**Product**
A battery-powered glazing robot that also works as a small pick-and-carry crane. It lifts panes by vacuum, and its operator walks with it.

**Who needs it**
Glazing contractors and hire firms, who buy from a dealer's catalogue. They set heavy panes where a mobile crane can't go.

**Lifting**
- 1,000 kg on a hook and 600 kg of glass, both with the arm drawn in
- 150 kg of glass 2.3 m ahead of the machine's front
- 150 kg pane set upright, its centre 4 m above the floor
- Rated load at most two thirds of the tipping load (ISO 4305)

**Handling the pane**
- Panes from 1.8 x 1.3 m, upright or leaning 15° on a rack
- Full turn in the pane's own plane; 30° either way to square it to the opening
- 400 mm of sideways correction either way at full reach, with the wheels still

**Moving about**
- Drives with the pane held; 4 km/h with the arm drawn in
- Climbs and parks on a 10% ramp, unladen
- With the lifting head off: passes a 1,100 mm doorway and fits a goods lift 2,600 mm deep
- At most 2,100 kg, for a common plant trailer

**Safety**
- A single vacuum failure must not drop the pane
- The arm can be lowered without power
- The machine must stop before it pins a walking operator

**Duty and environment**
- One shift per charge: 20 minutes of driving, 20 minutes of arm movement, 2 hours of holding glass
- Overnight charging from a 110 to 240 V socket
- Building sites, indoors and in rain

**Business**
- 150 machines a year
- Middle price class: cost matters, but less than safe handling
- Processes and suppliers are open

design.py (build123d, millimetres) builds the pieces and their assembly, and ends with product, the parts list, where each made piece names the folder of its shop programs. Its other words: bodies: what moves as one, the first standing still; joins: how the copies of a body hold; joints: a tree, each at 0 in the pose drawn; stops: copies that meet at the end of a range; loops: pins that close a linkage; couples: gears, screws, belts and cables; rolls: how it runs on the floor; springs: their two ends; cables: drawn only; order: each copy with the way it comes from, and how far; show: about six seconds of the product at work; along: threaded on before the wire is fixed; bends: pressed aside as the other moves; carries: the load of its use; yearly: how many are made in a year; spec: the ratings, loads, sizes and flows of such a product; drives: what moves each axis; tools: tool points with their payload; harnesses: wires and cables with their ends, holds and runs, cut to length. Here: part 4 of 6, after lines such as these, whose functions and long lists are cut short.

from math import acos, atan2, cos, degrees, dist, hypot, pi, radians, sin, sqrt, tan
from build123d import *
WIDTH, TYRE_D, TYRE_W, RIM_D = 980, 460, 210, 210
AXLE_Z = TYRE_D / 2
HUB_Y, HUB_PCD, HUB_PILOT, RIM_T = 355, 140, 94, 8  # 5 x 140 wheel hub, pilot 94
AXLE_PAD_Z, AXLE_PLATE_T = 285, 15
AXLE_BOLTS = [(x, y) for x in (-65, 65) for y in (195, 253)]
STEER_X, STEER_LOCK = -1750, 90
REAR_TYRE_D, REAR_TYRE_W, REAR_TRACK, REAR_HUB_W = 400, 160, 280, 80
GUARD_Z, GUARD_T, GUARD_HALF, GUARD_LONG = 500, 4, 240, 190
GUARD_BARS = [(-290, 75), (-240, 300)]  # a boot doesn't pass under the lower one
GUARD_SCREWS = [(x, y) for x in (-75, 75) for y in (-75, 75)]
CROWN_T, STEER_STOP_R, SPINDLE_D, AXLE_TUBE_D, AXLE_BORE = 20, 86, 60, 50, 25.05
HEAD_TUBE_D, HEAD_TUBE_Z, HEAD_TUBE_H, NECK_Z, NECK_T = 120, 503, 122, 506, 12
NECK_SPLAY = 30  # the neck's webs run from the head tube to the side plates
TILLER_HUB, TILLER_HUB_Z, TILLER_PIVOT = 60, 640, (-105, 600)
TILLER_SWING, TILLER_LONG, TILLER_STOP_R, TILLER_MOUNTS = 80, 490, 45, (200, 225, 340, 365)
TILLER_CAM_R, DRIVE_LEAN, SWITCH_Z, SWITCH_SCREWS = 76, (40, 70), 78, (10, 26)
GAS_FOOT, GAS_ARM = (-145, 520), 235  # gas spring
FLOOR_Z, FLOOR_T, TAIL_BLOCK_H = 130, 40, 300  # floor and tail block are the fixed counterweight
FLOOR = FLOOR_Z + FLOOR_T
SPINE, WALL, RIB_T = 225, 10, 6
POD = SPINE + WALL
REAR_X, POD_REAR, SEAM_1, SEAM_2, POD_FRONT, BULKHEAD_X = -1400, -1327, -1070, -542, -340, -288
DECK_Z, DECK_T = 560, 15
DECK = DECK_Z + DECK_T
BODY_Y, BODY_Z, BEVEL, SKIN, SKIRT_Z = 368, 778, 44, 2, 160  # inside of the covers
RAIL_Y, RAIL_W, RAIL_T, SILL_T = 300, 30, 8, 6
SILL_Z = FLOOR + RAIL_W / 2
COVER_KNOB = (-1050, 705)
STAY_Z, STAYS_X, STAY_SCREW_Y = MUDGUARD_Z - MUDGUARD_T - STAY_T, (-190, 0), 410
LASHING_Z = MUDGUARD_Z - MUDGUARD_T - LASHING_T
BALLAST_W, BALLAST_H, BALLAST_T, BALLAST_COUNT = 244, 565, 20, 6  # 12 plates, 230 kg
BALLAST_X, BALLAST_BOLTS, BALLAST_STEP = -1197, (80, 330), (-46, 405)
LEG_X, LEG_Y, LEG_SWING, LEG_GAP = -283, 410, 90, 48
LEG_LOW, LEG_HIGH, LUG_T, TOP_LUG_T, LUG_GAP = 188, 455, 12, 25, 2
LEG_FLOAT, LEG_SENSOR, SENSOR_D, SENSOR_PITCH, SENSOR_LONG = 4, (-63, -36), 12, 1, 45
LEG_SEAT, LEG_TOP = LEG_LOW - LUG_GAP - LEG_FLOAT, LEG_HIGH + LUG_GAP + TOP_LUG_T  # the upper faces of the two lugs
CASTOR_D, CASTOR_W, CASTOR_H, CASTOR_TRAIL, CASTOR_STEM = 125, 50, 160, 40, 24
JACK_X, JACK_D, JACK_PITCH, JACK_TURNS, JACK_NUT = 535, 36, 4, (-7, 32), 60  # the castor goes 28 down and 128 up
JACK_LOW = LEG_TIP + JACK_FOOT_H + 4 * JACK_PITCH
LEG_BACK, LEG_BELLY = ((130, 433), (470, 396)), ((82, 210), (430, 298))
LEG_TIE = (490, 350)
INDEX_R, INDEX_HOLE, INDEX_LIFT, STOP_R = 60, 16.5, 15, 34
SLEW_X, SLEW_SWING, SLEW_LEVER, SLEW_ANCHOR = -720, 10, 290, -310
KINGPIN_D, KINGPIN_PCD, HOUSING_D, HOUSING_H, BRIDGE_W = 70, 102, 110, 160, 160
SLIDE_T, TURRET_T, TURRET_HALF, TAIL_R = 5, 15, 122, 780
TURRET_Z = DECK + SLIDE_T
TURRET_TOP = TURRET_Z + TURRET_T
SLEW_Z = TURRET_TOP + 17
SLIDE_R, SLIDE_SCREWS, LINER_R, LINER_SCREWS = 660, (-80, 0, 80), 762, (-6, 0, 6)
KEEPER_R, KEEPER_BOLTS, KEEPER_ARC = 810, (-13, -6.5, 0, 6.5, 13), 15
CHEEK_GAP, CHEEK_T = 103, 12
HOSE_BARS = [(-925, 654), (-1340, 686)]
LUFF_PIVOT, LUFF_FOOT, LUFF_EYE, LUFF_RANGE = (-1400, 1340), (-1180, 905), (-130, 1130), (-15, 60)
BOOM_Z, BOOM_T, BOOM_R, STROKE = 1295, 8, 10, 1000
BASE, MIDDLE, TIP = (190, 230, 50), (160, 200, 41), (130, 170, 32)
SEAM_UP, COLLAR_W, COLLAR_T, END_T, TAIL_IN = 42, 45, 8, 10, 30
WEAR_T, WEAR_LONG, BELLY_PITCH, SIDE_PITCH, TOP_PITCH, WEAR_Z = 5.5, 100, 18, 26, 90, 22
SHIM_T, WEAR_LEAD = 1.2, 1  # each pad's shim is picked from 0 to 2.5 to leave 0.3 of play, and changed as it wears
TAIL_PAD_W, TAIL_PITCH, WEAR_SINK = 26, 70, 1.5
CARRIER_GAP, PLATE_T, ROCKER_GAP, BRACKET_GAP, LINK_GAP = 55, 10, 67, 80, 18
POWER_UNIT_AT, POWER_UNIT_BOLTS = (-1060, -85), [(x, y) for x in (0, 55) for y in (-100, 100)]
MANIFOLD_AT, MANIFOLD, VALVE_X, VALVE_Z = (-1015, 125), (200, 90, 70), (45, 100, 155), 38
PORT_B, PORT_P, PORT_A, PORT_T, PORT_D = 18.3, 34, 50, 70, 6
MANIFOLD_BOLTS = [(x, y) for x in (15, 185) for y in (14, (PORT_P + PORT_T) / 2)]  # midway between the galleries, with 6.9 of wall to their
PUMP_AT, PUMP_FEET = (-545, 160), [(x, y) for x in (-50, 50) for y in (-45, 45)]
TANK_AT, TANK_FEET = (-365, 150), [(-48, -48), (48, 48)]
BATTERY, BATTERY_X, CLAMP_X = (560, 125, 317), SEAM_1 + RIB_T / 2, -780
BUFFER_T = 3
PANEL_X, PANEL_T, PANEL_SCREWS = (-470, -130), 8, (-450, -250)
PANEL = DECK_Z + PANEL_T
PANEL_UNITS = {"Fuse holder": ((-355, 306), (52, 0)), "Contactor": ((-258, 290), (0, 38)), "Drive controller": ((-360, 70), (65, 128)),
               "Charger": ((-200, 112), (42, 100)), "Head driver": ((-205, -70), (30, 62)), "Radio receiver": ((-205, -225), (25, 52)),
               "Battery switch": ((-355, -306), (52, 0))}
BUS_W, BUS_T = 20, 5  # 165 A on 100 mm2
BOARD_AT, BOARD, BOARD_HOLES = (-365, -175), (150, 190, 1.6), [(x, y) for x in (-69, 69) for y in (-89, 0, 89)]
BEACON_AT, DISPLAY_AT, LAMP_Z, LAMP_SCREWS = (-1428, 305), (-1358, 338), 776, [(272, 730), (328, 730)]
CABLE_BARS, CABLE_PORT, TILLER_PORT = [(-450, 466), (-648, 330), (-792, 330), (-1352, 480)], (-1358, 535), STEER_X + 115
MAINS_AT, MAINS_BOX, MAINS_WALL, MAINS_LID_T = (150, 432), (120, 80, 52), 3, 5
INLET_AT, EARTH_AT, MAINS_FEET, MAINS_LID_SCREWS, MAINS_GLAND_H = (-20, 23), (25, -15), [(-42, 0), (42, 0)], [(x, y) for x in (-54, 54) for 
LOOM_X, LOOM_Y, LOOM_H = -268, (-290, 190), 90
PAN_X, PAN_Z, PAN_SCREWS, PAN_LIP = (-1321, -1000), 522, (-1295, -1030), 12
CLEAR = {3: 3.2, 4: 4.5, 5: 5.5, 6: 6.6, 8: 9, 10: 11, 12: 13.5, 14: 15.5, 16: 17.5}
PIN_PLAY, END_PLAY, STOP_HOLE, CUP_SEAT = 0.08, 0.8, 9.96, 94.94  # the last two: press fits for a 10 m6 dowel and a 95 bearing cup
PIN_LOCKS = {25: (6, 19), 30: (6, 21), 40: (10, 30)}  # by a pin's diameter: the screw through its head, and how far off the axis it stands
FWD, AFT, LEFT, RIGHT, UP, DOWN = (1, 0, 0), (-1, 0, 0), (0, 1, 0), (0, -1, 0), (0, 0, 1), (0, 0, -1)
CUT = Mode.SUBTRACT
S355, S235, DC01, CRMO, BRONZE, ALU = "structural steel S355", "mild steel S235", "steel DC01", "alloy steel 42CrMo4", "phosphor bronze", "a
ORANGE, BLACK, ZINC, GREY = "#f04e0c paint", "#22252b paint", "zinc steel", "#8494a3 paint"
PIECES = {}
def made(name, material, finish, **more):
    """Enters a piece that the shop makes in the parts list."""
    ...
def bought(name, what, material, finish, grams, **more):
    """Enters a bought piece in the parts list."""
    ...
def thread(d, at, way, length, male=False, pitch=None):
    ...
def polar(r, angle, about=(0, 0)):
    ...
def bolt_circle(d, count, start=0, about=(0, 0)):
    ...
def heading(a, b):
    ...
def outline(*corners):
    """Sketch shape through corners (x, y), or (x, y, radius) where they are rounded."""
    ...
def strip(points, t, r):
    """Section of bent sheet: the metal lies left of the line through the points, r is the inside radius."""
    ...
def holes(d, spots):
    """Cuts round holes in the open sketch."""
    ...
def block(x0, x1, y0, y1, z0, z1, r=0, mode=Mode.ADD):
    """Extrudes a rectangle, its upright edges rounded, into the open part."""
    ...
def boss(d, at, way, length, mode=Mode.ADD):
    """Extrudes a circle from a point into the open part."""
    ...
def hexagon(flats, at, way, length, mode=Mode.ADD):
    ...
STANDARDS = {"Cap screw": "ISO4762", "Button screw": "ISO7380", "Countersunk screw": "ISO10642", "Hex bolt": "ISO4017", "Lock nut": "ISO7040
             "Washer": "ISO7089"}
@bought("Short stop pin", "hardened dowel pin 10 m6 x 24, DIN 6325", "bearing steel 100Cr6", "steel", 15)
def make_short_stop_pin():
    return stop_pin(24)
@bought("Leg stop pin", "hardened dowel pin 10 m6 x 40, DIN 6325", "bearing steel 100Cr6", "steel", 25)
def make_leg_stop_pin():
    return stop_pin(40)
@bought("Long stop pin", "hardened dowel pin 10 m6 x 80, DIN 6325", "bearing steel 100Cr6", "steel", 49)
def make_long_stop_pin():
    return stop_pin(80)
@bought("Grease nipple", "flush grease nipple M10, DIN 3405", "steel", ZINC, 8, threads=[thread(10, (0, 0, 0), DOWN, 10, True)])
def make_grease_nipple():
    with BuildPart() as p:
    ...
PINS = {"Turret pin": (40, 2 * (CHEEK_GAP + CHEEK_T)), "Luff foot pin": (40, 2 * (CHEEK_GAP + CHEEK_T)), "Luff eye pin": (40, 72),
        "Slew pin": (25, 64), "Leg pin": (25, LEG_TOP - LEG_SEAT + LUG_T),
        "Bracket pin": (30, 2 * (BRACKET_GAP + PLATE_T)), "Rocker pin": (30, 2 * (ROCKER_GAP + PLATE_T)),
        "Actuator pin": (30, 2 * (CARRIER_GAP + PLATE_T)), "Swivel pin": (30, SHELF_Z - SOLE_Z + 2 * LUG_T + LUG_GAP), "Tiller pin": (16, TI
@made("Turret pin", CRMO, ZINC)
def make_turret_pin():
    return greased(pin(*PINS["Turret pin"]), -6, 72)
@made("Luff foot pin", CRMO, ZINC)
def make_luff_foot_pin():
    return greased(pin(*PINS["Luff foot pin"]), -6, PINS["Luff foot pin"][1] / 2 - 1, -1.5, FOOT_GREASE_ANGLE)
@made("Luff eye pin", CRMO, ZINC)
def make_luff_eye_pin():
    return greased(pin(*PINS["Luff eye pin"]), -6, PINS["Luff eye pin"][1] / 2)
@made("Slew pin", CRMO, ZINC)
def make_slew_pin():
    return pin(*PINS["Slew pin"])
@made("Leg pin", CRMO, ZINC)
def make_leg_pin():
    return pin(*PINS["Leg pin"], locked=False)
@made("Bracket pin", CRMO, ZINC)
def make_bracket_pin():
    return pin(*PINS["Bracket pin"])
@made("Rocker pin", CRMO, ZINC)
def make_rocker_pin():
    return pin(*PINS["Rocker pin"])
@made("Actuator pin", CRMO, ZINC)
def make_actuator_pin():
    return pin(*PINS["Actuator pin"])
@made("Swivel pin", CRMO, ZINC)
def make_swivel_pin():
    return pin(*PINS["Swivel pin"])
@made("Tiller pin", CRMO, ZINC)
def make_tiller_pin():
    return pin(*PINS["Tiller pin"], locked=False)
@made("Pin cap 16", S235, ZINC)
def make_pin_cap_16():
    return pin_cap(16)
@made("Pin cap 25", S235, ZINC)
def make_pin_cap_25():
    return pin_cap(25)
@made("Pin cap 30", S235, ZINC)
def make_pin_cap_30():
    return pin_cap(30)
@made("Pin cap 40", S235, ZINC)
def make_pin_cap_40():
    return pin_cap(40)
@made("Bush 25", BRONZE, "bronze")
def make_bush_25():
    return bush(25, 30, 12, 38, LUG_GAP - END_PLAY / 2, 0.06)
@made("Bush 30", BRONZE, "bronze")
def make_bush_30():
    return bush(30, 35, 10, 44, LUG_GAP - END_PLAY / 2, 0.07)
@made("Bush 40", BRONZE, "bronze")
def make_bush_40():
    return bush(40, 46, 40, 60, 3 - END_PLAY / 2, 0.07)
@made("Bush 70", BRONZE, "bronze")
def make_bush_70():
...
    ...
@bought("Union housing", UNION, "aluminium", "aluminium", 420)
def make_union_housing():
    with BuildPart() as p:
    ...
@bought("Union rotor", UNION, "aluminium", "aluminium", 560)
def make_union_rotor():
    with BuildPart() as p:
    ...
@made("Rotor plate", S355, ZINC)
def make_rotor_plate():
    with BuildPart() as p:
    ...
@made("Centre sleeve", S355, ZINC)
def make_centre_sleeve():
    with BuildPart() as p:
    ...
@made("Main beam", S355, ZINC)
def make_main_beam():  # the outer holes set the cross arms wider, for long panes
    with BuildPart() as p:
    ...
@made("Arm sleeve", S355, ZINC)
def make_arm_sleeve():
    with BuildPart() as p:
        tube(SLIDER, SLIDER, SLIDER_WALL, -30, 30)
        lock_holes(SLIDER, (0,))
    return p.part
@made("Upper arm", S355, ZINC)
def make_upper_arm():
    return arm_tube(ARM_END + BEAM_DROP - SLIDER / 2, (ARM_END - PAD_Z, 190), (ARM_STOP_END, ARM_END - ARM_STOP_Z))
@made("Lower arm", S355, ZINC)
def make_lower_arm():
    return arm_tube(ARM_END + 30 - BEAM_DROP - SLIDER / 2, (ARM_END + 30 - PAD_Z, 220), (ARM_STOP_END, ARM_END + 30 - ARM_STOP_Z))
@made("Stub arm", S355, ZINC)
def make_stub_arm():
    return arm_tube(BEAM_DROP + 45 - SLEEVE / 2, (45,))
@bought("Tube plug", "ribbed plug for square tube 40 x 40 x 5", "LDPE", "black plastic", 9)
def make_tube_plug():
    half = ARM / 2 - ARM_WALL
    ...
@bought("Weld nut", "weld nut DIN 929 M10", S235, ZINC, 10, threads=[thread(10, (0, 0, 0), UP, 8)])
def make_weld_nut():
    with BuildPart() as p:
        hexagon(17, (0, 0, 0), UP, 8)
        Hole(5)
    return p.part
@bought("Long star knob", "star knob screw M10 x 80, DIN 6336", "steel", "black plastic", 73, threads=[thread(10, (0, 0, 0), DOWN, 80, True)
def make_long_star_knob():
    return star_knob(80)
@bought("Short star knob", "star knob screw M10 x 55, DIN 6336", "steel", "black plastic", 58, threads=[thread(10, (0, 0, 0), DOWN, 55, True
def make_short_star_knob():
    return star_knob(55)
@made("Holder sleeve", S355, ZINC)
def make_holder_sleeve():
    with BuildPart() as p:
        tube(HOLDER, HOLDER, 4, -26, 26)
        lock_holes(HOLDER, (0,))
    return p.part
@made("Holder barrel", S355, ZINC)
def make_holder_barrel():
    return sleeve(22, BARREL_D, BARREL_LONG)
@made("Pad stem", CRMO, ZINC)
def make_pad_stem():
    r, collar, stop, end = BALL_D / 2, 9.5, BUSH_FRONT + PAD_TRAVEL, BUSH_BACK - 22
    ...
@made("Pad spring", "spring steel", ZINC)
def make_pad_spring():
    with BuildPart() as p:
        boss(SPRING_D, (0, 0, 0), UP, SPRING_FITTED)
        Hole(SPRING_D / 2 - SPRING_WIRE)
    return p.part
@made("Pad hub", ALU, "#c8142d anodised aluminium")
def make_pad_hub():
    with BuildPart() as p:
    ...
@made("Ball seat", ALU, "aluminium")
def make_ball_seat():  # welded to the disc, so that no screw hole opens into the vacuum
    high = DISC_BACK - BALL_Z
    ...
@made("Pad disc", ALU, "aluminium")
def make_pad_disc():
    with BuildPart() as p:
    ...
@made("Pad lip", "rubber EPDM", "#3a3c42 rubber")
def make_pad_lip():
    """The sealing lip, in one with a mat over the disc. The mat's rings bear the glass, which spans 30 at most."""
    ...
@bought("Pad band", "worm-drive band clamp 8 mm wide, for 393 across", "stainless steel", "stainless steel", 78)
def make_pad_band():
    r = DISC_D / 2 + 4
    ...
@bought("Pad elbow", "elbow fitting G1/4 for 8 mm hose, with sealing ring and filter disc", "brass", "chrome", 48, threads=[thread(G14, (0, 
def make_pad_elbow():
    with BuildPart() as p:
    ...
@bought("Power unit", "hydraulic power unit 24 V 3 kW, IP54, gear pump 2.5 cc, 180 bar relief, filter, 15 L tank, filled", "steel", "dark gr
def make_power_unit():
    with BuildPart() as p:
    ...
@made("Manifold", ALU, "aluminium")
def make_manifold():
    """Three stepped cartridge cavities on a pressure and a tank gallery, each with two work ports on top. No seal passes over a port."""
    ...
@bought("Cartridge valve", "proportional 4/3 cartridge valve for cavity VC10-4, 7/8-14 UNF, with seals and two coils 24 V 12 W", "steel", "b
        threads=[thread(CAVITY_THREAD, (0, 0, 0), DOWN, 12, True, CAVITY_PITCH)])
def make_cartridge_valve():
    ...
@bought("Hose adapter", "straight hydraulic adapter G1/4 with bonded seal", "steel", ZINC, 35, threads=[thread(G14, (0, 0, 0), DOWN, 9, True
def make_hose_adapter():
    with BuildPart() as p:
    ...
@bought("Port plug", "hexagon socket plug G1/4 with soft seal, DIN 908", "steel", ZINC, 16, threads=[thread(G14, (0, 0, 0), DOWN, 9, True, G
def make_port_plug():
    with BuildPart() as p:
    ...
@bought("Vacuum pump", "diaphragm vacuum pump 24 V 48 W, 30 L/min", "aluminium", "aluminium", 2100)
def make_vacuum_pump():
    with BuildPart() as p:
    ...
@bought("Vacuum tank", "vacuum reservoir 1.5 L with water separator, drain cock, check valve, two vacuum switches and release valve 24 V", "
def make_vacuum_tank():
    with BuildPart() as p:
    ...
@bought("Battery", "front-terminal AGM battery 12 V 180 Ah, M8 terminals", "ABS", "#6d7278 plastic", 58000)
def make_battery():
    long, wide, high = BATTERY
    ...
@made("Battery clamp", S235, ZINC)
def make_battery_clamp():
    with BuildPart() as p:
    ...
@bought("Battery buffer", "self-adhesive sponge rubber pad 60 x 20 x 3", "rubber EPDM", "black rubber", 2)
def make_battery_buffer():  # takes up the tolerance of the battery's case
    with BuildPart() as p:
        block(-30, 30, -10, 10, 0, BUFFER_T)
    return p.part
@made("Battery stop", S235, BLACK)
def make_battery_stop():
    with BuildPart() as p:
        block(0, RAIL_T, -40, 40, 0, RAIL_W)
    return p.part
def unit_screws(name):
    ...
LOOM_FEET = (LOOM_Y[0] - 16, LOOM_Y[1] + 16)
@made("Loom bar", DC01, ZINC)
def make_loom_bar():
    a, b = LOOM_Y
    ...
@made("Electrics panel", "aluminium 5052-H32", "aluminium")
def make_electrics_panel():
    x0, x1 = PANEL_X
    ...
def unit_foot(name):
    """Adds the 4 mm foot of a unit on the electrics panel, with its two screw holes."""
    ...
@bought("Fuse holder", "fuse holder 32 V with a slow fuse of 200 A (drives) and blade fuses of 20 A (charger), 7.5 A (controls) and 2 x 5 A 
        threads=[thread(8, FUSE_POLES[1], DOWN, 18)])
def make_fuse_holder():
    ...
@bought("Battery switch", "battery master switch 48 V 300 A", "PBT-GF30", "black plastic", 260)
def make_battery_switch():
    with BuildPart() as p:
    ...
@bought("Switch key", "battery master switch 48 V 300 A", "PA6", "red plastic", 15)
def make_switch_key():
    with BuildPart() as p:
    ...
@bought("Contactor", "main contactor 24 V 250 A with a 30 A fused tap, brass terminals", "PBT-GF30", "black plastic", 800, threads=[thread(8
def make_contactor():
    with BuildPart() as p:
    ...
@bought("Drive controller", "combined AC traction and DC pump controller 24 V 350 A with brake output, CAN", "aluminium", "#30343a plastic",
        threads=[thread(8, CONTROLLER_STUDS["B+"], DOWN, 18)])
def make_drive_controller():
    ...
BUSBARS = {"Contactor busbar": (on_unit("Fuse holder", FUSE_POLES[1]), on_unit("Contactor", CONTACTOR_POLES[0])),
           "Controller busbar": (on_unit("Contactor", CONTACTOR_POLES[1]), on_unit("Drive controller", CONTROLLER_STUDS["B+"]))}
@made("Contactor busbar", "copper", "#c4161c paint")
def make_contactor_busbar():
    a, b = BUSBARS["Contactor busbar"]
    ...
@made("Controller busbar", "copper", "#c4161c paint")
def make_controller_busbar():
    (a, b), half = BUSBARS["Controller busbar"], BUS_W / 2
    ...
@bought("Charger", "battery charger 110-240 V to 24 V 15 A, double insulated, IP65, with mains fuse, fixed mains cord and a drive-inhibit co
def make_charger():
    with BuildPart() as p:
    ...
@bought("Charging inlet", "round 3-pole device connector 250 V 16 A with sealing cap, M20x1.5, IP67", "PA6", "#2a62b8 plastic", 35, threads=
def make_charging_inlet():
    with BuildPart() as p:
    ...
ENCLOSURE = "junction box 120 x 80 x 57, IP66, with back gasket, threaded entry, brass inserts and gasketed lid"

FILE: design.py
@bought("Mains box", ENCLOSURE, "PC", "#c9ccd0 plastic", 130,
        threads=[thread(16, (INLET_AT[0], -MAINS_BOX[1] / 2, MAINS_GLAND_H), LEFT, 2 * MAINS_WALL, pitch=1.5), *[thread(4, (*spot, MAINS_BOX[2]), DOWN, 12) for spot in MAINS_LID_SCREWS]])
def make_mains_box():  # shuts in the inlet's terminals and the earth stud, and opens only with a tool
    x, y, high = MAINS_BOX[0] / 2, MAINS_BOX[1] / 2, MAINS_BOX[2]
    entry = (INLET_AT[0], -y, MAINS_GLAND_H)
    with BuildPart() as p:
        block(-x, x, -y, y, 0, high, 5)
        block(MAINS_WALL - x, x - MAINS_WALL, MAINS_WALL - y, y - MAINS_WALL, MAINS_WALL, high, 2, CUT)
        for spot in MAINS_LID_SCREWS:
            boss(10, (*spot, 0), UP, high)
            boss(4, (*spot, high), DOWN, 12, CUT)
        boss(22, entry, LEFT, 2 * MAINS_WALL)
        boss(16, entry, LEFT, 2 * MAINS_WALL, CUT)
        for d, spot in ((21, INLET_AT), (21, EARTH_AT), *[(CLEAR[5], spot) for spot in MAINS_FEET]):
            boss(d, (*spot, 0), UP, MAINS_WALL, CUT)
    return p.part


@bought("Mains box lid", ENCLOSURE, "PC", "#c9ccd0 plastic", 55)
def make_mains_box_lid():
    with BuildPart() as p:
        with BuildSketch():
            RectangleRounded(*MAINS_BOX[:2], 5)
            holes(CLEAR[4], MAINS_LID_SCREWS)
        extrude(amount=MAINS_LID_T)
    return p.part


@bought("Mains gland", "cable gland M16x1.5 with cord anchorage, IP68, EN 62444", "PA6", "black plastic", 8, threads=[thread(16, (0, 0, 0), DOWN, 6, True, 1.5)])
def make_mains_gland():
    with BuildPart() as p:
        boss(16, (0, 0, -6), UP, 28)
        fillet(p.edges().sort_by(Axis.Z)[-1], 3)
        for z in (0, 10):
            hexagon(19, (0, 0, z), UP, 5)
        boss(11, (0, 0, -6), UP, 16, CUT)
        Hole(3.5)
    return p.part


@bought("Earth stud", "earthing stud M6 with serrated collar and lock nut", "brass", "brass", 18, threads=[thread(6, (0, 0, 0), DOWN, 9, True)])
def make_earth_stud():
    with BuildPart() as p:
        boss(6, (0, 0, -9), UP, 24)
        hexagon(13, (0, 0, 0), UP, 5)
        hexagon(10, (0, 0, 6), UP, 6)
    return p.part


@bought("Head driver", "dual H-bridge motor driver 24 V 2 x 25 A with brake output, CAN", "aluminium", "black paint", 420)
def make_head_driver():
    with BuildPart() as p:
        unit_foot("Head driver")
        block(-36, 36, -53, 53, 4, 34, 5)
    return p.part


@bought("Radio receiver", "radio remote control receiver 24 V, CAN, with two stop relays and an aerial socket", "ABS", "#d9a514 plastic", 350)
def make_radio_receiver():
    with BuildPart() as p:
        unit_foot("Radio receiver")
        block(-31, 31, -43, 43, 4, 36, 8)
    return p.part


@bought("Aerial", "puck aerial 2.4 GHz with M12 stud and coax lead, IP67", "ASA", "black plastic", 45, threads=[thread(12, (0, 0, 0), DOWN, 18, True)])
def make_aerial():
    with BuildPart() as p:
        boss(46, (0, 0, 0), UP, 15)
        fillet(p.edges().sort_by(Axis.Z)[-1], 8)
        boss(12, (0, 0, 0), DOWN, 18)
    return p.part


TRANSMITTER, MAGNET_T = "radio remote control transmitter with joysticks, two release keys and emergency stop", 6


@bought("Transmitter", TRANSMITTER, "PC-ABS", "#30343a plastic", 880)
def make_transmitter():  # the glazier wears it at the pane; it is parked on the right rear rib
    with BuildPart() as p:
        block(-100, 100, -52, 52, 0, 40, 16)
        fillet(p.edges().group_by(Axis.Z)[-1], 6)
        for s in (1, -1):
            boss(30, (s * 58, 8, 40), UP, 6)
            boss(12, (s * 58, 8, 46), UP, 22)
            boss(14, (s * 58, -30, 40), UP, 4)
    return p.part


@bought("Transmitter stop", TRANSMITTER, "PC", "red plastic", 20)
def make_transmitter_stop():
    return make_stop_button()


@bought("Transmitter magnet", "neodymium disc magnet 40 x 6", "NdFeB magnet", "nickel", 57)
def make_transmitter_magnet():
    with BuildPart() as p:
        boss(40, (0, 0, 0), DOWN, MAGNET_T)
    return p.part


# Where each socket faces out of the board's rear (-1) or front edge, and how far apart its two pegs stand; the small ones have only one
SOCKET_AT = {"J1": (1, 56, 8.4), "J2": (1, 22, 7.7), "J3": (-1, 66, 10.7), "J4": (-1, 26, 13.7), "J5": (-1, -60, 19.7), "J6": (-1, -20, 4.7), "J7": (1, -45, 0), "J8": (1, -20, 0)}
PEG_X, COVER_H, COVER_T = 71, 24.5, 2.5


@made("Control board", "FR4", "green")
def make_control_board():
    with BuildPart() as p:
        with BuildSketch():
            Rectangle(*BOARD[:2])
            holes(CLEAR[3], BOARD_HOLES)
            holes(3, [(side * PEG_X, at + s * pegs / 2) for side, at, pegs in SOCKET_AT.values() for s in ((1, -1) if pegs else (0,))])
        extrude(amount=BOARD[2])
    return p.part


@made("Board cover", "ASA", "#30343a plastic")
def make_board_cover():  # a closed roof over the varnished board; the plugs enter from the sides
    x, y, foot = BOARD[0] / 2 + 1, BOARD[1] / 2 + 1, 0.4 - BOARD[2] - 10
    with BuildPart() as p:
        block(-x - COVER_T, x + COVER_T, -y - COVER_T, y + COVER_T, foot, COVER_H, 4)
        block(-x, x, -y, y, foot, COVER_H - COVER_T, 1.5, CUT)
        for side, at, pegs in SOCKET_AT.values():
            block(side * (x - 1), side * (x + 4), at - pegs / 2 - 10, at + pegs / 2 + 10, foot, 16, mode=CUT)
        for spot in BOARD_HOLES:
            boss(7.4, (*spot, 0), UP, COVER_H)
            boss(3.5, (*spot, 0), UP, COVER_H, CUT)
    return p.part


@bought("Board pillar", "hexagon pillar M3 x 10, male-female", "brass", "brass", 2, threads=[thread(3, (0, 0, 0), DOWN, 6, True), thread(3, (0, 0, 10), DOWN, 7)])
def make_board_pillar():
    with BuildPart() as p:
        hexagon(5.5, (0, 0, 0), UP, 10)
        boss(3, (0, 0, 0), DOWN, 6)
        boss(3, (0, 0, 10), DOWN, 7, CUT)
    return p.part


# ---------------------------------------------------------------- Signals at the rear
LAMP_FEET = {"Beacon": [(0, -26), (0, 26)], "Display": [(0, -60), (0, 0)]}


@made("Lamp bracket", S235, ORANGE)
def make_lamp_bracket():
    with BuildPart() as p:
        with BuildSketch(Plane.XZ.offset(-350)):
            add(strip([(POD_REAR, 715), (POD_REAR, LAMP_Z), (BEACON_AT[0] - 30, LAMP_Z)], 4, 5))
        extrude(amount=86)
        for y, z in LAMP_SCREWS:
            boss(CLEAR[6], (POD_REAR, y, z), AFT, 4, CUT)
        for spot in shifted(LAMP_FEET["Beacon"], BEACON_AT) + shifted(LAMP_FEET["Display"], DISPLAY_AT):
            boss(CLEAR[5], (*spot, LAMP_Z), DOWN, 4, CUT)
        for x in (BEACON_AT[0], DISPLAY_AT[0] - 4):
            boss(20, (x, BEACON_AT[1], LAMP_Z), DOWN, 4, CUT)
    return p.part


@bought("Beacon", "warning beacon with sounder 24 V 5 W and standby cell for power failure, brass inserts", "PC", "black plastic", 320, threads=[thread(5, (*spot, 0), UP, 10) for spot in LAMP_FEET["Beacon"]])
def make_beacon():
    with BuildPart() as p:
        with BuildSketch(Plane.XZ):
            add(outline((0, 0), (40, 0), (40, 35), (36, 38), (36, 90), (41, 93), (41, 125, 18), (0, 128)))
        revolve(axis=Axis.Z)
        for spot in LAMP_FEET["Beacon"]:
            boss(5, (*spot, 0), UP, 10, CUT)
    return p.part


@bought("Display", "load limiter display 24 V with key switch, CAN, brass inserts", "PC", "#d9c6d2 plastic", 520, threads=[thread(5, (*spot, 0), UP, 10) for spot in LAMP_FEET["Display"]])
def make_display():
    with BuildPart() as p:
        with BuildSketch(Plane.XZ):
            add(outline((-25, 0), (25, 0), (25, 92, 8), (-25, 92, 3), (-25, 85), (-14, 83), (-22, 8)))
        extrude(amount=76, both=True)
        for spot in LAMP_FEET["Display"]:
            boss(5, (*spot, 0), UP, 10, CUT)
    return p.part


STOP = "emergency stop button, two channels, 24 V 6 A, in its box"


@bought("Stop box", STOP, "PC", "#e8c412 plastic", 140)
def make_stop_box():
    with BuildPart() as p:
        block(-36, 36, -22, 22, 0, 4, 5)
        block(-21, 21, -24, 24, 0, 42, 5)
        with GridLocations(LAMP_SCREWS[1][0] - LAMP_SCREWS[0][0], 0, 2, 1):
            Hole(CLEAR[6] / 2)
    return p.part


@bought("Stop button", STOP, "PC", "red plastic", 20)
def make_stop_button():
    with BuildPart() as p:
        with BuildSketch(Plane.XZ):
            add(outline((0, 0), (11, 0), (11, 10), (20, 10), (20, 21, 7), (0, 23)))
        revolve(axis=Axis.Z)
    return p.part


# ---------------------------------------------------------------- Where each copy stands, what joins it, and the order of work
PLACES, BODIES, JOINS = {}, {"chassis": []}, []
JOINTS, STOPS, LOOPS, SPRINGS, BENDS = [], [], [], [], []


def aim(at, way, x=None):
    """A place whose z points along way."""
    return Plane(origin=at, x_dir=x, z_dir=way).location


def across(x):
    """For a plate drawn in y and z, from x forward."""
    return Plane.YZ.offset(x).location


def upright(y):
    """For a plate drawn in x and z, from y to the right."""
    return Pos(0, y, 0) * Rot(90, 0, 0)


def pair(gap, thick, at=Pos()):
    return [at * upright(gap + thick), at * upright(-gap)]


def ribs(x, thick):
    return [across(x), Pos(x + thick, 0, 0) * Rot(0, 0, 180) * across(0)]


def toward(a, b):
    """At a = (x, z), with x pointing to b."""
    return Pos(a[0], 0, a[1]) * Rot(0, -heading(a, b), 0)


def slant(angle):
    """The direction that rises from +x by this angle."""
    return (cos(radians(angle)), 0, sin(radians(angle)))


def numbers(v):
    return [round(c, 4) + 0 for c in Vector(v)]


def join(kind, these, others):
    """Joins each of these to a single copy, or to its own one in a list."""
    for other in others:
        JOINS.extend([name, other if isinstance(other, str) else other[k], kind] for k, name in enumerate(these))

class Bench:
    """A sub-assembly: its frame, the body that it moves with, and its steps."""

    def __init__(self, name, body, frame=Pos(), reach=700):
        self.name, self.body, self.frame, self.reach, self.steps = name, body, frame, reach, []

    def point(self, *p):
        return numbers((self.frame * Pos(*p)).position)

    def way(self, v):
        return numbers((self.frame * Pos(v)).position - self.frame.position)

    def copy(self, piece, at, body=None):
        kind, _, size = piece.rpartition(" ")
        if kind in STANDARDS:
            PIECES[piece] = {"bought": f"{STANDARDS[kind]} {size}", "finish": ZINC}
        PLACES.setdefault(piece, []).append(self.frame * at)
        BODIES.setdefault(body or self.body, []).append(f"{piece}-{len(PLACES[piece])}")
        return BODIES[body or self.body][-1]

    def step(self, names, way):
        """way is where they come from, or a list of moves from their place outward."""
        if isinstance(way, list):
            self.steps.append({"put": names, "path": [self.way(move) for move in way]})
        else:
            self.steps.append({"put": names, "from": self.way(Vector(way).normalized()), "travel": self.reach})

    def fit(self, piece, places, way=None, body=None, **joins):
        """Copies of one piece. Without a way each comes down its own z."""
        places, steps = places if isinstance(places, list) else [places], {}
        names = [self.copy(piece, at, body) for at in places]
        for name, at in zip(names, places):
            own = way or tuple(numbers(at.z_axis.direction))
            steps.setdefault(str(own), (own, []))[1].append(name)
        for own, some in steps.values():
            self.step(some, own)
        for kind, others in joins.items():
            join(kind, names, others)
        return names

    def screws(self, piece, points, way, path=None, body=None):
        return self.fit(piece, [aim(p, way) for p in points], path, body)

    def unit(self, way, *parts):
        """The parts of one bought unit, in one step."""
        names = [self.copy(*part) for part in parts]
        self.step(names, way)
        return names

    def take(self, other, way):
        self.steps.append({"group": other.name, "steps": other.steps})
        self.step(["@" + other.name], way)

    def pin(self, piece, centre, way=RIGHT, body=None, aside=None, lock=None):
        """A pivot pin pushed in along way, with its cap and screw; aside is the move that brings them in line where room is short, lock the way from its axis to its locking screw."""
        (d, grip), centre, way = PINS[piece], Vector(centre), Vector(way)
        seat = aim(centre - way * grip / 2, way, lock and Vector(lock).cross(way))
        self.fit(piece, seat, [-way * (grip + 10), aside] if aside else tuple(-way), body)
        if lock:
            screw, r = PIN_LOCKS[d]
            self.fit(f"Button screw M{screw}x{14 if screw == 6 else 16}", seat * aim((0, r, -6), DOWN), aside and [-way * 30, aside], body)
        self.fit(f"Pin cap {d}", aim(centre + way * (grip / 2 + END_PLAY), way), aside and [way * 30, aside], body)
        self.fit("Countersunk screw M6x16", aim(centre + way * (grip / 2 + END_PLAY + 6), way), aside and [way * 30, aside], body)

    def joint(self, name, kind, on, moves, at, axis, span=None, **more):
        JOINTS.append({"name": name, "type": kind, "on": on, "moves": moves, "at": self.point(*at), "axis": self.way(axis), **({"range": list(span)} if span else {}), **more})

    def strut(self, name, pieces, on, to, foot, eye, span, way, axis=RIGHT, bushes=None):
        """A cylinder between two pins: it swings on the first, slides, and closes its loop on the second."""
        along = (Vector(eye) - Vector(foot)).normalized()
        ends = [aim(end, along.cross(-Vector(axis)), along) for end in (foot, eye)]
        parts = list(zip(pieces, ends, (f"{name} barrel", f"{name} rod")))
        self.unit(way, *parts, *[(bushes, at * upright(0), body) for _, at, body in parts if bushes])
        self.joint(f"{name} swing", "hinge", on, f"{name} barrel", foot, axis)
        self.joint(f"{name} stroke", "slide", f"{name} barrel", f"{name} rod", eye, along, [round(end - dist(foot, eye), 2) for end in span])
        LOOPS.append({"between": [f"{name} rod", to], "at": self.point(*eye), "axis": self.way(axis)})
        return ends[0]

    def mounts(self, places):
        self.fit("Tie mount", places)
        self.fit("Button screw M3x8", [at * Pos(0, 0, MOUNT_T) for at in places])

    def plunger(self, name, at):
        """An index plunger, whose pin is lifted to free a joint."""
        _, plunger_pin = self.unit(UP, ("Plunger body", Pos(at)), ("Plunger pin", Pos(at), name))
        self.joint(name, "slide", self.body, name, at, UP, (0, INDEX_LIFT))
        return plunger_pin


def stops(joint, ends, *between):
    STOPS.extend({"joint": joint, "at": end, "between": list(between)} for end in ends)


def weld_chassis():
    """MAG welded in a jig. The seams in the ballast and battery bays are bevelled and dressed flush."""
    b = Bench("chassis frame", "chassis")
    floor = b.fit("Floor", Pos(0, 0, FLOOR_Z))
    sides = b.fit("Side plate", pair(SPINE, WALL), UP, weld=floor)
    for s, side in zip((1, -1), sides):
        b.fit("Ballast boss", [aim((BALLAST_X, s * SPINE, FLOOR + z), (0, -s, 0)) for z in BALLAST_BOLTS], AFT, weld=[side])
    rear = b.fit("Rear bulkhead", across(REAR_X + 5), UP, weld=floor + sides)
    b.fit("Tail block", across(REAR_X - FLOOR_T), AFT, weld=floor + sides)
    b.fit("Front bulkhead", across(BULKHEAD_X), UP, weld=floor + sides)
    b.fit("Cable bar", [Pos(x, 0, z) for x, z in CABLE_BARS], UP, weld=sides)

    bridge = Bench("kingpin bridge", "chassis", Pos(SLEW_X, 0, DECK - HOUSING_H / 2))
    housing = bridge.fit("Kingpin housing", Pos(0, 0, -HOUSING_H / 2))
    lower = bridge.fit("Bridge plate", Pos(0, 0, 10 - HOUSING_H / 2), DOWN, weld=housing)
    webs = bridge.fit("Bridge web", [across(-72), across(72 - WALL)], UP, weld=lower)
    upper = bridge.fit("Bridge plate", Pos(0, 0, HOUSING_H / 2 - 10 - DECK_T), UP, weld=housing + webs)
    b.take(bridge, UP)
    join("weld", lower + upper + webs, sides)

    neck = Bench("steering neck", "chassis")
    deck = neck.fit("Rear deck", Pos(0, 0, DECK_Z))
    head_tube = neck.fit("Head tube", Pos(STEER_X, 0, HEAD_TUBE_Z), UP, weld=deck)
    webs = neck.fit("Neck web", [Pos(STEER_X, 0, 0) * Rot(0, 0, s * NECK_SPLAY) * upright(WALL / 2) for s in (1, -1)], DOWN, weld=deck + head_tube)
    plate = neck.fit("Neck plate", Pos(STEER_X, 0, NECK_Z), DOWN, weld=webs + head_tube)
    b.take(neck, AFT)
    join("weld", deck + plate, sides + rear)
    join("weld", webs, rear)

    for s, side, turn in ((1, sides[0], 0), (-1, sides[1], 180)):
        b.fit("Axle plate", Pos(0, 0, AXLE_PAD_Z) * Rot(0, 0, turn), DOWN, weld=[side])
        gusset = b.fit("Leg gusset", ribs(LEG_X - WALL / 2, WALL)[s < 0], (0, s, 0), weld=[side])
        hinge = Pos(LEG_X, s * LEG_Y, 0) * Rot(0, 0, s * 90)
        b.fit("Lower leg lug", hinge * Pos(0, 0, LEG_SEAT - LUG_T), (0, s, 0), weld=[side, *gusset])
        b.fit("Upper leg lug", hinge * (Pos(0, 0, LEG_TOP - TOP_LUG_T) if s > 0 else Pos(0, 0, LEG_TOP) * Rot(180, 0, 0)), (0, s, 0), weld=[side, *gusset])
    b.fit("Bumper plate", Pos(0, 0, 388) * across(178), FWD, weld=sides)
    b.fit("Lashing bar", Pos(STAYS_X[0], 0, LASHING_Z), UP, weld=sides)
    b.fit("Mudguard stay", Pos(STAYS_X[1], 0, STAY_Z), UP, weld=sides)
    back = b.fit("Rear rib", ribs(POD_REAR, RIB_T), UP, weld=[*floor, sides])
    middle = b.fit("Middle rib", ribs(SEAM_1 - RIB_T / 2, RIB_T), UP, weld=[*floor, sides])
    b.fit("Cover tab", pair(BODY_Y - RAIL_T, RAIL_T, Pos(COVER_KNOB[0], 0, COVER_KNOB[1])), UP, weld=[middle])
    b.fit("Front rib", ribs(POD_FRONT - RIB_T, RIB_T), UP, weld=[*floor, sides])
    arch = b.fit("Arch rib", across(SEAM_2 - RIB_T / 2), UP, weld=sides)
    for z in (TURRET_Z, 2 * SLEW_Z - TURRET_TOP):
        b.fit("Anchor lug", Pos(SLEW_X + SLEW_ANCHOR, SLEW_LEVER, z), LEFT, weld=[sides[0], middle[0]])
    b.fit("Battery stop", [Pos(BATTERY_X + BATTERY[0] + BUFFER_T, s * RAIL_Y, FLOOR) for s in (1, -1)], UP, weld=floor)
    b.fit("Sill", pair(BODY_Y - SILL_T, SILL_T, Pos(0, 0, SILL_Z)), [(-1200, 0, 0)], weld=floor)
    for piece, bearers in (("Rear rail", [back, middle]), ("Front rail", arch)):
        b.fit(piece, [Pos(0, s * RAIL_Y, BODY_Z - RAIL_T) for s in (1, -1)], UP, weld=bearers)
    b.fit("Bush 70", [aim((SLEW_X, 0, DECK), UP), aim((SLEW_X, 0, DECK - HOUSING_H), DOWN)], press=housing)
    return b


def fit_drive_axle(m):
    m.unit(DOWN, ("Transaxle", Pos(0, 0, AXLE_Z)), ("Axle shafts", aim((0, 0, AXLE_Z), LEFT, UP), "front wheels"))
    m.screws("Cap screw M14x35", [(x, s * y, AXLE_PAD_Z + AXLE_PLATE_T) for x, y in AXLE_BOLTS for s in (1, -1)], UP)
    for s in (1, -1):
        wheel, hub = (aim((0, s * y, AXLE_Z), (0, s, 0), UP) for y in ((WIDTH - TYRE_W) / 2, HUB_Y + RIM_T))
        m.unit((0, s, 0), ("Front rim", wheel, "front wheels"), ("Front tyre", wheel, "front wheels"))
        m.fit("Hex bolt M14x25", [hub * Pos(spot) for spot in bolt_circle(HUB_PCD, 5)], body="front wheels")
    m.joint("travel", "hinge", "chassis", "front wheels", (0, 0, AXLE_Z), LEFT)


TILLER = Pos(STEER_X + TILLER_PIVOT[0], 0, TILLER_PIVOT[1])


def fit_steering(m):
    b, axle_z, under = Bench("steering fork", "fork", Pos(STEER_X, 0, 0)), REAR_TYRE_D / 2, GUARD_Z - GUARD_T
    crown = b.fit("Fork crown", Pos(0, 0, under - CROWN_T))
    b.fit("Steering spindle", Pos(0, 0, under), UP, weld=crown)
    post = b.fit("Fork post", Pos(0, 0, axle_z), DOWN, weld=crown)
    b.fit("Axle tube", aim((0, 0, axle_z), LEFT), weld=post)
    b.fit("Rear axle", aim((0, 0, axle_z), LEFT))
    for s, name in ((1, "left rear wheel"), (-1, "right rear wheel")):
        w = Bench(name, name, b.frame * aim((0, s * REAR_TRACK / 2, axle_z), (0, s, 0)))
        rim, _ = w.unit(UP, ("Rear rim", Pos()), ("Rear tyre", Pos()))
        for way, z in ((DOWN, -REAR_HUB_W / 2), (UP, REAR_HUB_W / 2 - 15)):
            outer, _ = w.unit(way, ("Wheel bearing outer", Pos(0, 0, z)), ("Wheel bearing inner", Pos(0, 0, z), "fork"))
            join("press", [outer], [rim])
            if way == DOWN:
                w.fit("Bearing spacer", Pos(0, 0, z + 15), body="fork")
        b.take(w, (0, s, 0))
        for piece, y in (("Axle washer", 0), ("Lock nut M16", RIB_T)):
            b.screws(piece, [(0, s * ((REAR_TRACK + REAR_HUB_W) / 2 + y), axle_z)], (0, s, 0))
    guard = Bench("foot guard", "fork", b.frame)
    top = guard.fit("Guard top", Pos(0, 0, under))
    sides = guard.fit("Guard side", pair(GUARD_HALF, RIB_T), DOWN, weld=top)
    guard.fit("Guard bar", [aim((x, 0, z), LEFT) for x, z in GUARD_BARS], weld=sides)
    b.take(guard, UP)
    b.screws("Button screw M8x20", [(*spot, GUARD_Z) for spot in GUARD_SCREWS], UP)
    stop = b.screws("Cap screw M12x16", [(-STEER_STOP_R, 0, GUARD_Z)], UP)

    tube_top, hub_z = HEAD_TUBE_Z + HEAD_TUBE_H, TILLER_HUB_Z + TILLER_HUB / 2
    for way, z in ((DOWN, HEAD_TUBE_Z + CUP_DEPTHS[1]), (UP, tube_top - CUP_DEPTHS[0])):
        seat = aim((STEER_X, 0, z), way)
        cup, _ = m.unit(way, ("Steering bearing cup", seat), ("Steering bearing cone", seat, "fork"))
        join("press", [cup], ["Head tube-1"])
    m.take(b, DOWN)
    m.fit("Spindle nut", Pos(STEER_X, 0, tube_top), body="fork")
    b.joint("steering", "hinge", "chassis", "fork", (0, 0, DECK), UP, (-STEER_LOCK, STEER_LOCK), holds_by="hand")
    stops("steering", (-STEER_LOCK, STEER_LOCK), *stop, "Neck plate-1")
    for s, name in ((1, "left rear wheel"), (-1, "right rear wheel")):
        b.joint(name, "hinge", "fork", name, (0, s * REAR_TRACK / 2, axle_z), LEFT)

    t = Bench("tiller bracket", "fork", b.frame)
    hub = t.fit("Tiller hub", Pos(0, 0, hub_z))
    lugs = t.fit("Tiller lug", pair(TILLER_HUB / 2, PLATE_T), UP, weld=hub)
    m.take(t, UP)
    m.screws("Cap screw M10x75", [(STEER_X - TILLER_HUB / 2, 0, hub_z)], AFT, body="fork")
    m.screws("Lock nut M10", [(STEER_X + TILLER_HUB / 2, 0, hub_z)], FWD, body="fork")
    a = Bench("tiller", "tiller", TILLER)
    arm = a.fit("Tiller arm", Pos())
    a.fit("Gas spring boss", aim((0, 25, GAS_ARM), LEFT), weld=arm)
    a.fit("Bush 16", [aim((0, s * 25, 0), (0, s, 0)) for s in (1, -1)], press=arm)
    crest = Pos(0, 0, TILLER_LONG + 104)
    a.unit(UP, ("Tiller head", Pos(0, 0, TILLER_LONG)), ("Belly switch", crest), ("Thumb throttle", crest * Pos(0, 58, 0)), ("Thumb throttle", crest * Pos(0, -58, 18) * Rot(180, 0, 0)))
    a.fit("Button screw M6x16", [aim((0, s * 25, TILLER_LONG - 25), (0, s, 0)) for s in (1, -1)])
    a.mounts([aim((0, -25, z), RIGHT, way) for z, way in zip(TILLER_MOUNTS, 2 * (UP, DOWN))])
    a.fit("Tiller switch", Pos(0, -25, SWITCH_Z), RIGHT)
    a.screws("Cap screw M3x20", [(0, -41, SWITCH_Z + z) for z in SWITCH_SCREWS], RIGHT)
    m.take(a, UP)
    cheek = TILLER_HUB / 2 + PLATE_T
    m.pin("Tiller pin", a.point(0, 0, 0), body="fork")
    dowel = m.fit("Long stop pin", aim(a.point(0, -cheek, TILLER_STOP_R), LEFT), body="tiller", press=arm)
    a.joint("tiller", "hinge", "fork", "tiller", (0, 0, 0), RIGHT, (0, TILLER_SWING), holds_by="hand")
    stops("tiller", (0, TILLER_SWING), *dowel, lugs[0])
    foot, eye = (STEER_X + GAS_FOOT[0], cheek + 10, GAS_FOOT[1]), a.point(0, cheek + 10, GAS_ARM)
    m.strut("gas spring", ("Gas spring tube", "Gas spring rod"), "fork", "tiller", foot, eye, (222, 322), LEFT)
    for (x, _, z), body in ((foot, "fork"), (eye, "tiller")):
        m.screws("Shoulder screw", [(x, cheek, z)], LEFT, body=body)


def fit_stabilizer(m, name, s, turn, wound):
    """wound: the turns by which its castor is wound up from the floor; the leg then hangs on its lower lug."""
    drop, span = LEG_FLOAT if wound else 0, (0, LEG_SWING)
    b = Bench(name, name, Pos(LEG_X, s * LEG_Y, -drop) * Rot(0, 0, turn))
    heel = b.fit("Leg heel plate", Pos(0, 0, LEG_LOW))
    sides = b.fit("Leg side", pair(LEG_GAP / 2, RIB_T), UP, weld=heel)
    b.fit("Leg belly", toward(*LEG_BELLY), weld=sides)
    b.fit("Leg back", toward(*LEG_BACK), weld=sides)
    nut = b.fit("Jack nut", Pos(JACK_X, 0, JACK_LOW), weld=sides)
    index = b.fit("Leg index plate", Pos(0, 0, LEG_HIGH - LUG_T) if s > 0 else Pos(0, 0, LEG_HIGH) * Rot(180, 0, 0), UP, weld=sides)
    b.fit("Leg tie", aim((LEG_TIE[0], 0, LEG_TIE[1]), LEFT), weld=sides)
    bushes = b.fit("Bush 25", [aim((0, 0, LEG_LOW), DOWN), aim((0, 0, LEG_HIGH), UP)], press=[heel + index])
    jack, castor, roller, foot = f"{name} jack", f"{name} castor", f"{name} roller", Vector(JACK_X, 0, CASTOR_H + wound * JACK_PITCH)
    spindle = b.fit("Jack spindle", aim(foot, DOWN, LEFT), DOWN, jack)
    bar = b.fit("Long stop pin", aim(foot + (-40, 0, JACK_BAR), FWD), body=jack, press=spindle)
    stem, *_ = b.unit(DOWN, ("Castor stem", Pos(foot), jack), ("Castor fork", Pos(foot), castor), ("Castor wheel", Pos(foot + CASTOR_AXLE) * upright(0), roller))
    knob = b.screws("Jack knob", [(JACK_X + JACK_D / 2 + 16, 0, JACK_LOW + JACK_NUT / 2)], FWD)
    m.take(b, (0, s, 0))
    m.pin("Leg pin", (LEG_X, s * LEG_Y, LEG_TOP - PINS["Leg pin"][1] / 2), DOWN)
    lugs = [f"{lug} leg lug-{1 + (s < 0)}" for lug in ("Lower", "Upper")]
    dowel = m.fit("Leg stop pin", Pos(LEG_X, s * (LEG_Y - STOP_R), LEG_TOP - 40), press=lugs[1:])
    lock, lift = m.plunger(f"{name} lock", (LEG_X, s * (LEG_Y + INDEX_R), LEG_TOP)), [drop - LEG_FLOAT, drop]
    b.joint(name, "turn-slide", "chassis", name, (0, 0, LEG_HIGH), UP, range={"slide": lift, "turn": list(span)}, after={f"{name} lock": INDEX_LIFT}, holds_by=[lock, *index])
    out = {"after": {f"{name} lock": INDEX_LIFT, f"{name}.turn": span[1], f"{name}.slide": drop}} if wound else {}
    turns = [360 * (n - wound) for n in JACK_TURNS]
    b.joint(jack, "screw", name, jack, (JACK_X, 0, JACK_LOW), UP, turns, pitch=JACK_PITCH, holds_by=knob + spindle, **out)  # its last turns reach into a hollow of the ground
    b.joint(castor, "hinge", jack, castor, foot, UP, **out)
    b.joint(roller, "hinge", castor, roller, foot + CASTOR_AXLE, LEFT)
    stops(jack, turns[:1], *bar, *nut)
    stops(jack, turns[1:], stem, sides[0])
    stops(f"{name}.turn", span, *dowel, *index)
    for end, bush, lug in zip(lift, bushes, lugs):
        stops(f"{name}.slide", [end], bush, lug)


MAINS = across(REAR_X + 5 + WALL) * Pos(MAINS_AT)


def fit_machinery(m):
    """Hydraulics, vacuum and electrics."""
    out = [(120, 0, 0), (0, -40, 0), (0, 0, 500)]
    m.fit("Earth stud", MAINS * Pos(EARTH_AT), out)
    box = Bench("mains box", "chassis", MAINS)
    box.fit("Mains box", Pos())
    box.screws("Mains gland", [(INLET_AT[0], -MAINS_BOX[1] / 2, MAINS_GLAND_H)], RIGHT)
    m.take(box, out)
    m.fit("Button screw M5x10", [MAINS * Pos(*spot, MAINS_WALL) for spot in MAINS_FEET], out)
    m.fit("Leg sensor", [Pos(LEG_X - LEG_SENSOR[1], s * (LEG_Y + LEG_SENSOR[0]), LEG_HIGH + LUG_GAP) for s in (1, -1)])
    m.fit("Power unit", Pos(*POWER_UNIT_AT, FLOOR), [(0, 0, 900)])
    m.screws("Cap screw M10x25", [(*spot, FLOOR + 8) for spot in shifted(POWER_UNIT_BOLTS, POWER_UNIT_AT)], UP)
    b = Bench("valve block", "chassis", Pos(*MANIFOLD_AT, FLOOR))
    b.fit("Manifold", Pos())
    b.screws("Cartridge valve", [(x, 0, VALVE_Z) for x in VALVE_X], RIGHT)
    b.screws("Hose adapter", [(x, y, MANIFOLD[2]) for x in VALVE_X for y in (PORT_A, PORT_B)], UP)
    b.screws("Hose adapter", [(0, y, VALVE_Z) for y in (PORT_P, PORT_T)], AFT)
    b.screws("Port plug", [(MANIFOLD[0], y, VALVE_Z) for y in (PORT_P, PORT_T)], FWD)
    m.take(b, UP)
    m.screws("Cap screw M8x85", [b.point(*spot, MANIFOLD[2]) for spot in MANIFOLD_BOLTS], UP)
    for piece, (x, y), feet in (("Vacuum pump", PUMP_AT, PUMP_FEET), ("Vacuum tank", TANK_AT, TANK_FEET)):
        for s in (1, -1):
            m.fit(piece, Pos(x, s * y, FLOOR), [(0, 0, 40), (0, -s * 40, 0), (0, 0, 390), (200, 0, 0), (0, 0, 500)])
        m.screws("Cap screw M6x16", [(*spot, FLOOR + 5) for s in (1, -1) for spot in shifted(feet, (x, s * y))], UP)

    m.fit("Grommet", [aim((CABLE_PORT[0], s * POD, CABLE_PORT[1]), (0, s, 0)) for s in (1, -1)], snap=[["Side plate-1", "Side plate-2"]])
    m.fit("Grommet", aim((REAR_X + 5 + WALL, 0, CABLE_PORT[1] + 3), FWD), [(120, 0, 0), (0, 0, 500)], snap=["Rear bulkhead-1"])
    m.fit("Charging inlet", MAINS * aim((*INLET_AT, -WALL), DOWN), [(-20, 0, 0), (0, 500, 0)])
    m.fit("Cable gland", Pos(TILLER_PORT, 0, DECK))

    e = Bench("electrics", "chassis", Pos(0, 0, PANEL))
    e.fit("Electrics panel", Pos(0, 0, -PANEL_T))
    for name, (centre, _) in PANEL_UNITS.items():
        e.fit(name, Pos(centre))
    e.screws("Cap screw M5x12", [(*spot, 4) for name in PANEL_UNITS for spot in unit_screws(name)], UP)
    for name, poles in BUSBARS.items():
        e.fit(name, Pos())
        e.screws("Hex bolt M8x20", [pole + (0, 0, BUS_T) for pole in poles], UP)
    e.fit("Loom bar", Pos(LOOM_X, 0, 0))
    e.screws("Button screw M5x10", [(LOOM_X, y, SKIN) for y in LOOM_FEET], UP)
    e.screws("Board pillar", [(*spot, 0) for spot in shifted(BOARD_HOLES, BOARD_AT)], UP)
    e.fit("Control board", Pos(*BOARD_AT, 10))
    e.fit("Board cover", Pos(*BOARD_AT, 10 + BOARD[2]))
    e.screws("Cap screw M3x30", [(*spot, 10 + BOARD[2] + COVER_H) for spot in shifted(BOARD_HOLES, BOARD_AT)], UP)
    m.take(e, [(0, 0, 10), (800, 0, 0)])
    m.screws("Cap screw M5x16", [(x, s * (SPINE + WALL / 2), PANEL) for x in PANEL_SCREWS for s in (1, -1)], UP)
    m.fit("Mains box lid", MAINS * Pos(0, 0, MAINS_BOX[2]), out)
    m.fit("Cap screw M4x16", [MAINS * Pos(*spot, MAINS_BOX[2] + MAINS_LID_T) for spot in MAINS_LID_SCREWS], out)
    m.fit("Well pan", Pos(0, 0, PAN_Z))
    for s in (1, -1):
        m.screws("Button screw M6x8", [(x, s * (SPINE - SKIN), PAN_Z + 22) for x in PAN_SCREWS], (0, -s, 0), [(0, -s * 30, 0), (0, 0, 400)])


BATTERY_Y = POD + BATTERY[1] / 2


def fit_batteries_and_ballast(m):
    for s in (1, -1):
        over_sill, out = [(0, 0, RAIL_W + 3), (0, s * 500, 0)], (0, s, 0)
        m.fit("Battery buffer", aim((BATTERY_X + BATTERY[0], s * RAIL_Y, SILL_Z), FWD, LEFT), over_sill, glue=[f"Battery stop-{1 + (s < 0)}"])
        m.fit("Battery", Pos(BATTERY_X, s * BATTERY_Y, FLOOR), over_sill)
        b = Bench(f"battery clamp {1 + (s < 0)}", "chassis", Pos(CLAMP_X, s * POD, FLOOR + BATTERY[2]) * Rot(0, 0, 90 - s * 90))
        clamp = b.fit("Battery clamp", Pos())
        b.fit("Battery buffer", aim((0, BATTERY[1], -25), LEFT, FWD), DOWN, glue=clamp)
        m.take(b, [(0, 0, 45), (0, s * 500, 0)])
        m.screws("Cap screw M8x12", [(CLAMP_X + x, s * (POD + 4), FLOOR + BATTERY[2] + 40) for x in (-25, 25)], out)
        for k in range(BALLAST_COUNT):
            m.fit("Ballast plate", pair(POD + k * BALLAST_T, BALLAST_T, Pos(BALLAST_X, 0, FLOOR))[s < 0], over_sill)
        m.screws("Hex bolt M16x140", [(BALLAST_X, s * (POD + BALLAST_COUNT * BALLAST_T), FLOOR + z) for z in BALLAST_BOLTS], out)


def fit_turret(m):
    b, axis = Bench("turret", "turret"), Pos(SLEW_X, 0, 0)
    base = b.fit("Turret base", axis * Pos(0, 0, TURRET_Z))
    cheeks = b.fit("Turret cheek", pair(CHEEK_GAP, CHEEK_T), UP, weld=base)
    b.fit("Foot boss", [aim((LUFF_FOOT[0], s * CHEEK_GAP, LUFF_FOOT[1]), (0, -s, 0)) for s in (1, -1)], UP, weld=[cheeks])
    b.fit("Hose bar", [Pos(x, 0, z) for x, z in HOSE_BARS], UP, weld=cheeks)
    b.fit("Turret web", across(-1280), UP, weld=base + cheeks)
    b.fit("Turret back", across(-1432), AFT, weld=base + cheeks)
    b.fit("Slew lug", axis * Pos(0, SLEW_LEVER, 2 * SLEW_Z - TURRET_TOP), LEFT, weld=cheeks[:1])
    b.fit("Kingpin", aim((SLEW_X, 0, TURRET_TOP), DOWN, LEFT), UP)
    b.screws("Cap screw M12x25", [(*spot, TURRET_TOP + 12) for spot in bolt_circle(KINGPIN_PCD, 6, 0, (SLEW_X, 0))], UP)
    b.fit("Grease nipple", axis * Pos(0, 0, TURRET_TOP + 12))
    b.fit("Tail liner", axis * Pos(0, 0, TURRET_TOP), AFT)
    b.screws("Countersunk screw M5x12", [(*polar(LINER_R, 180 + a, (SLEW_X, 0)), TURRET_TOP + SLIDE_T - 0.5) for a in LINER_SCREWS], UP)

    m.fit("Slide pad", Pos(SLEW_X - SLIDE_R, 0, DECK))
    m.screws("Countersunk screw M5x12", [(SLEW_X - SLIDE_R, y, TURRET_Z - 0.5) for y in SLIDE_SCREWS], UP)
    m.take(b, UP)
    for piece, z in (("Kingpin cap", 0), ("Hex bolt M16x35", LUG_T)):
        m.screws(piece, [(SLEW_X, 0, TURRET_TOP - KINGPIN_LONG - z)], DOWN, body="turret")
    top = TURRET_TOP + SLIDE_T
    for piece, z in (("Keeper spacer", DECK), ("Keeper shim", top), ("Keeper arc", top + 0.5)):
        m.fit(piece, axis * Pos(0, 0, z), [(0, 0, 40), (-70, 0, 0), (0, 700, 0)])
    m.screws("Hex bolt M12x60", [(*polar(KEEPER_R, 180 + a, (SLEW_X, 0)), top + 20.5) for a in KEEPER_BOLTS], UP)
    m.joint("slew", "hinge", "chassis", "turret", (SLEW_X, 0, DECK), UP, (-SLEW_SWING, SLEW_SWING))
    ends = (SLEW_X + SLEW_ANCHOR, SLEW_LEVER, SLEW_Z), (SLEW_X, SLEW_LEVER, SLEW_Z)
    m.strut("slew ram", ("Slew barrel", "Slew rod"), "chassis", "turret", *ends, (258, 362), LEFT, DOWN)
    for end, body in zip(ends, ("chassis", "turret")):
        m.pin("Slew pin", end, DOWN, body, (200, 400, 0), RIGHT)


BOOM = Pos(0, 0, BOOM_Z)


def weld_section(name, body, section, span):
    """Two shells with a seam along each side, ground flush and straightened, and the collar at the mouth."""
    b = Bench(f"{body} section", body, BOOM, 1600)
    shells = b.fit(f"{name} trough", Pos(span[0], 0, 0))
    shells += b.fit(f"{name} channel", Pos(span[0], 0, 0), weld=shells)
    if section != BASE:
        b.fit(f"{name} tail plate", across(span[0] + TAIL_IN), AFT, weld=shells)
    if section != TIP:
        lower = b.fit(f"{name} lower collar", Pos(span[1] - COLLAR_W / 2, 0, 0), DOWN, weld=shells[:1])
        b.fit(f"{name} upper collar", Pos(span[1] - COLLAR_W / 2, 0, 0), weld=shells[1:] + lower)
    return b, shells


def fit_tail_pads(b, section, span):
    seats = [seat.location for seat in tail_pads(section, span[0] + WEAR_LONG / 2)]
    b.fit("Tail shim", seats)
    b.fit("Tail wear pad", [seat * Pos(0, 0, SHIM_T) for seat in seats])
    b.fit("Countersunk screw M6x12", [seat * Pos(*spot, SHIM_T + WEAR_T - WEAR_SINK) for seat in seats for spot in TAIL_SCREWS])


def fit_mouth_pads(b, section, span):
    """Once the inner section is in, each keeper is slid into the gap with its shim and pad, and screwed on from outside."""
    for k, (kind, seat) in enumerate(mouth_pads(section, span[1]), 1):
        nest = Bench(f"{b.body} mouth pad {k}", b.body, b.frame * seat.location)
        nest.fit(f"{kind} pad keeper", Pos())
        nest.fit(f"{kind} shim", Pos())
        nest.fit(f"{kind} wear pad", Pos(0, 0, SHIM_T))
        b.take(nest, [(WEAR_LONG + 50, 0, 0), -seat.z_dir * 300])
        b.screws("Hex bolt M8x20" if kind == "Top" else "Button screw M8x20", [seat.from_local_coords((*spot, -BOOM_T - COLLAR_T)) for spot in MOUTH_PADS[kind][3]], -seat.z_dir)
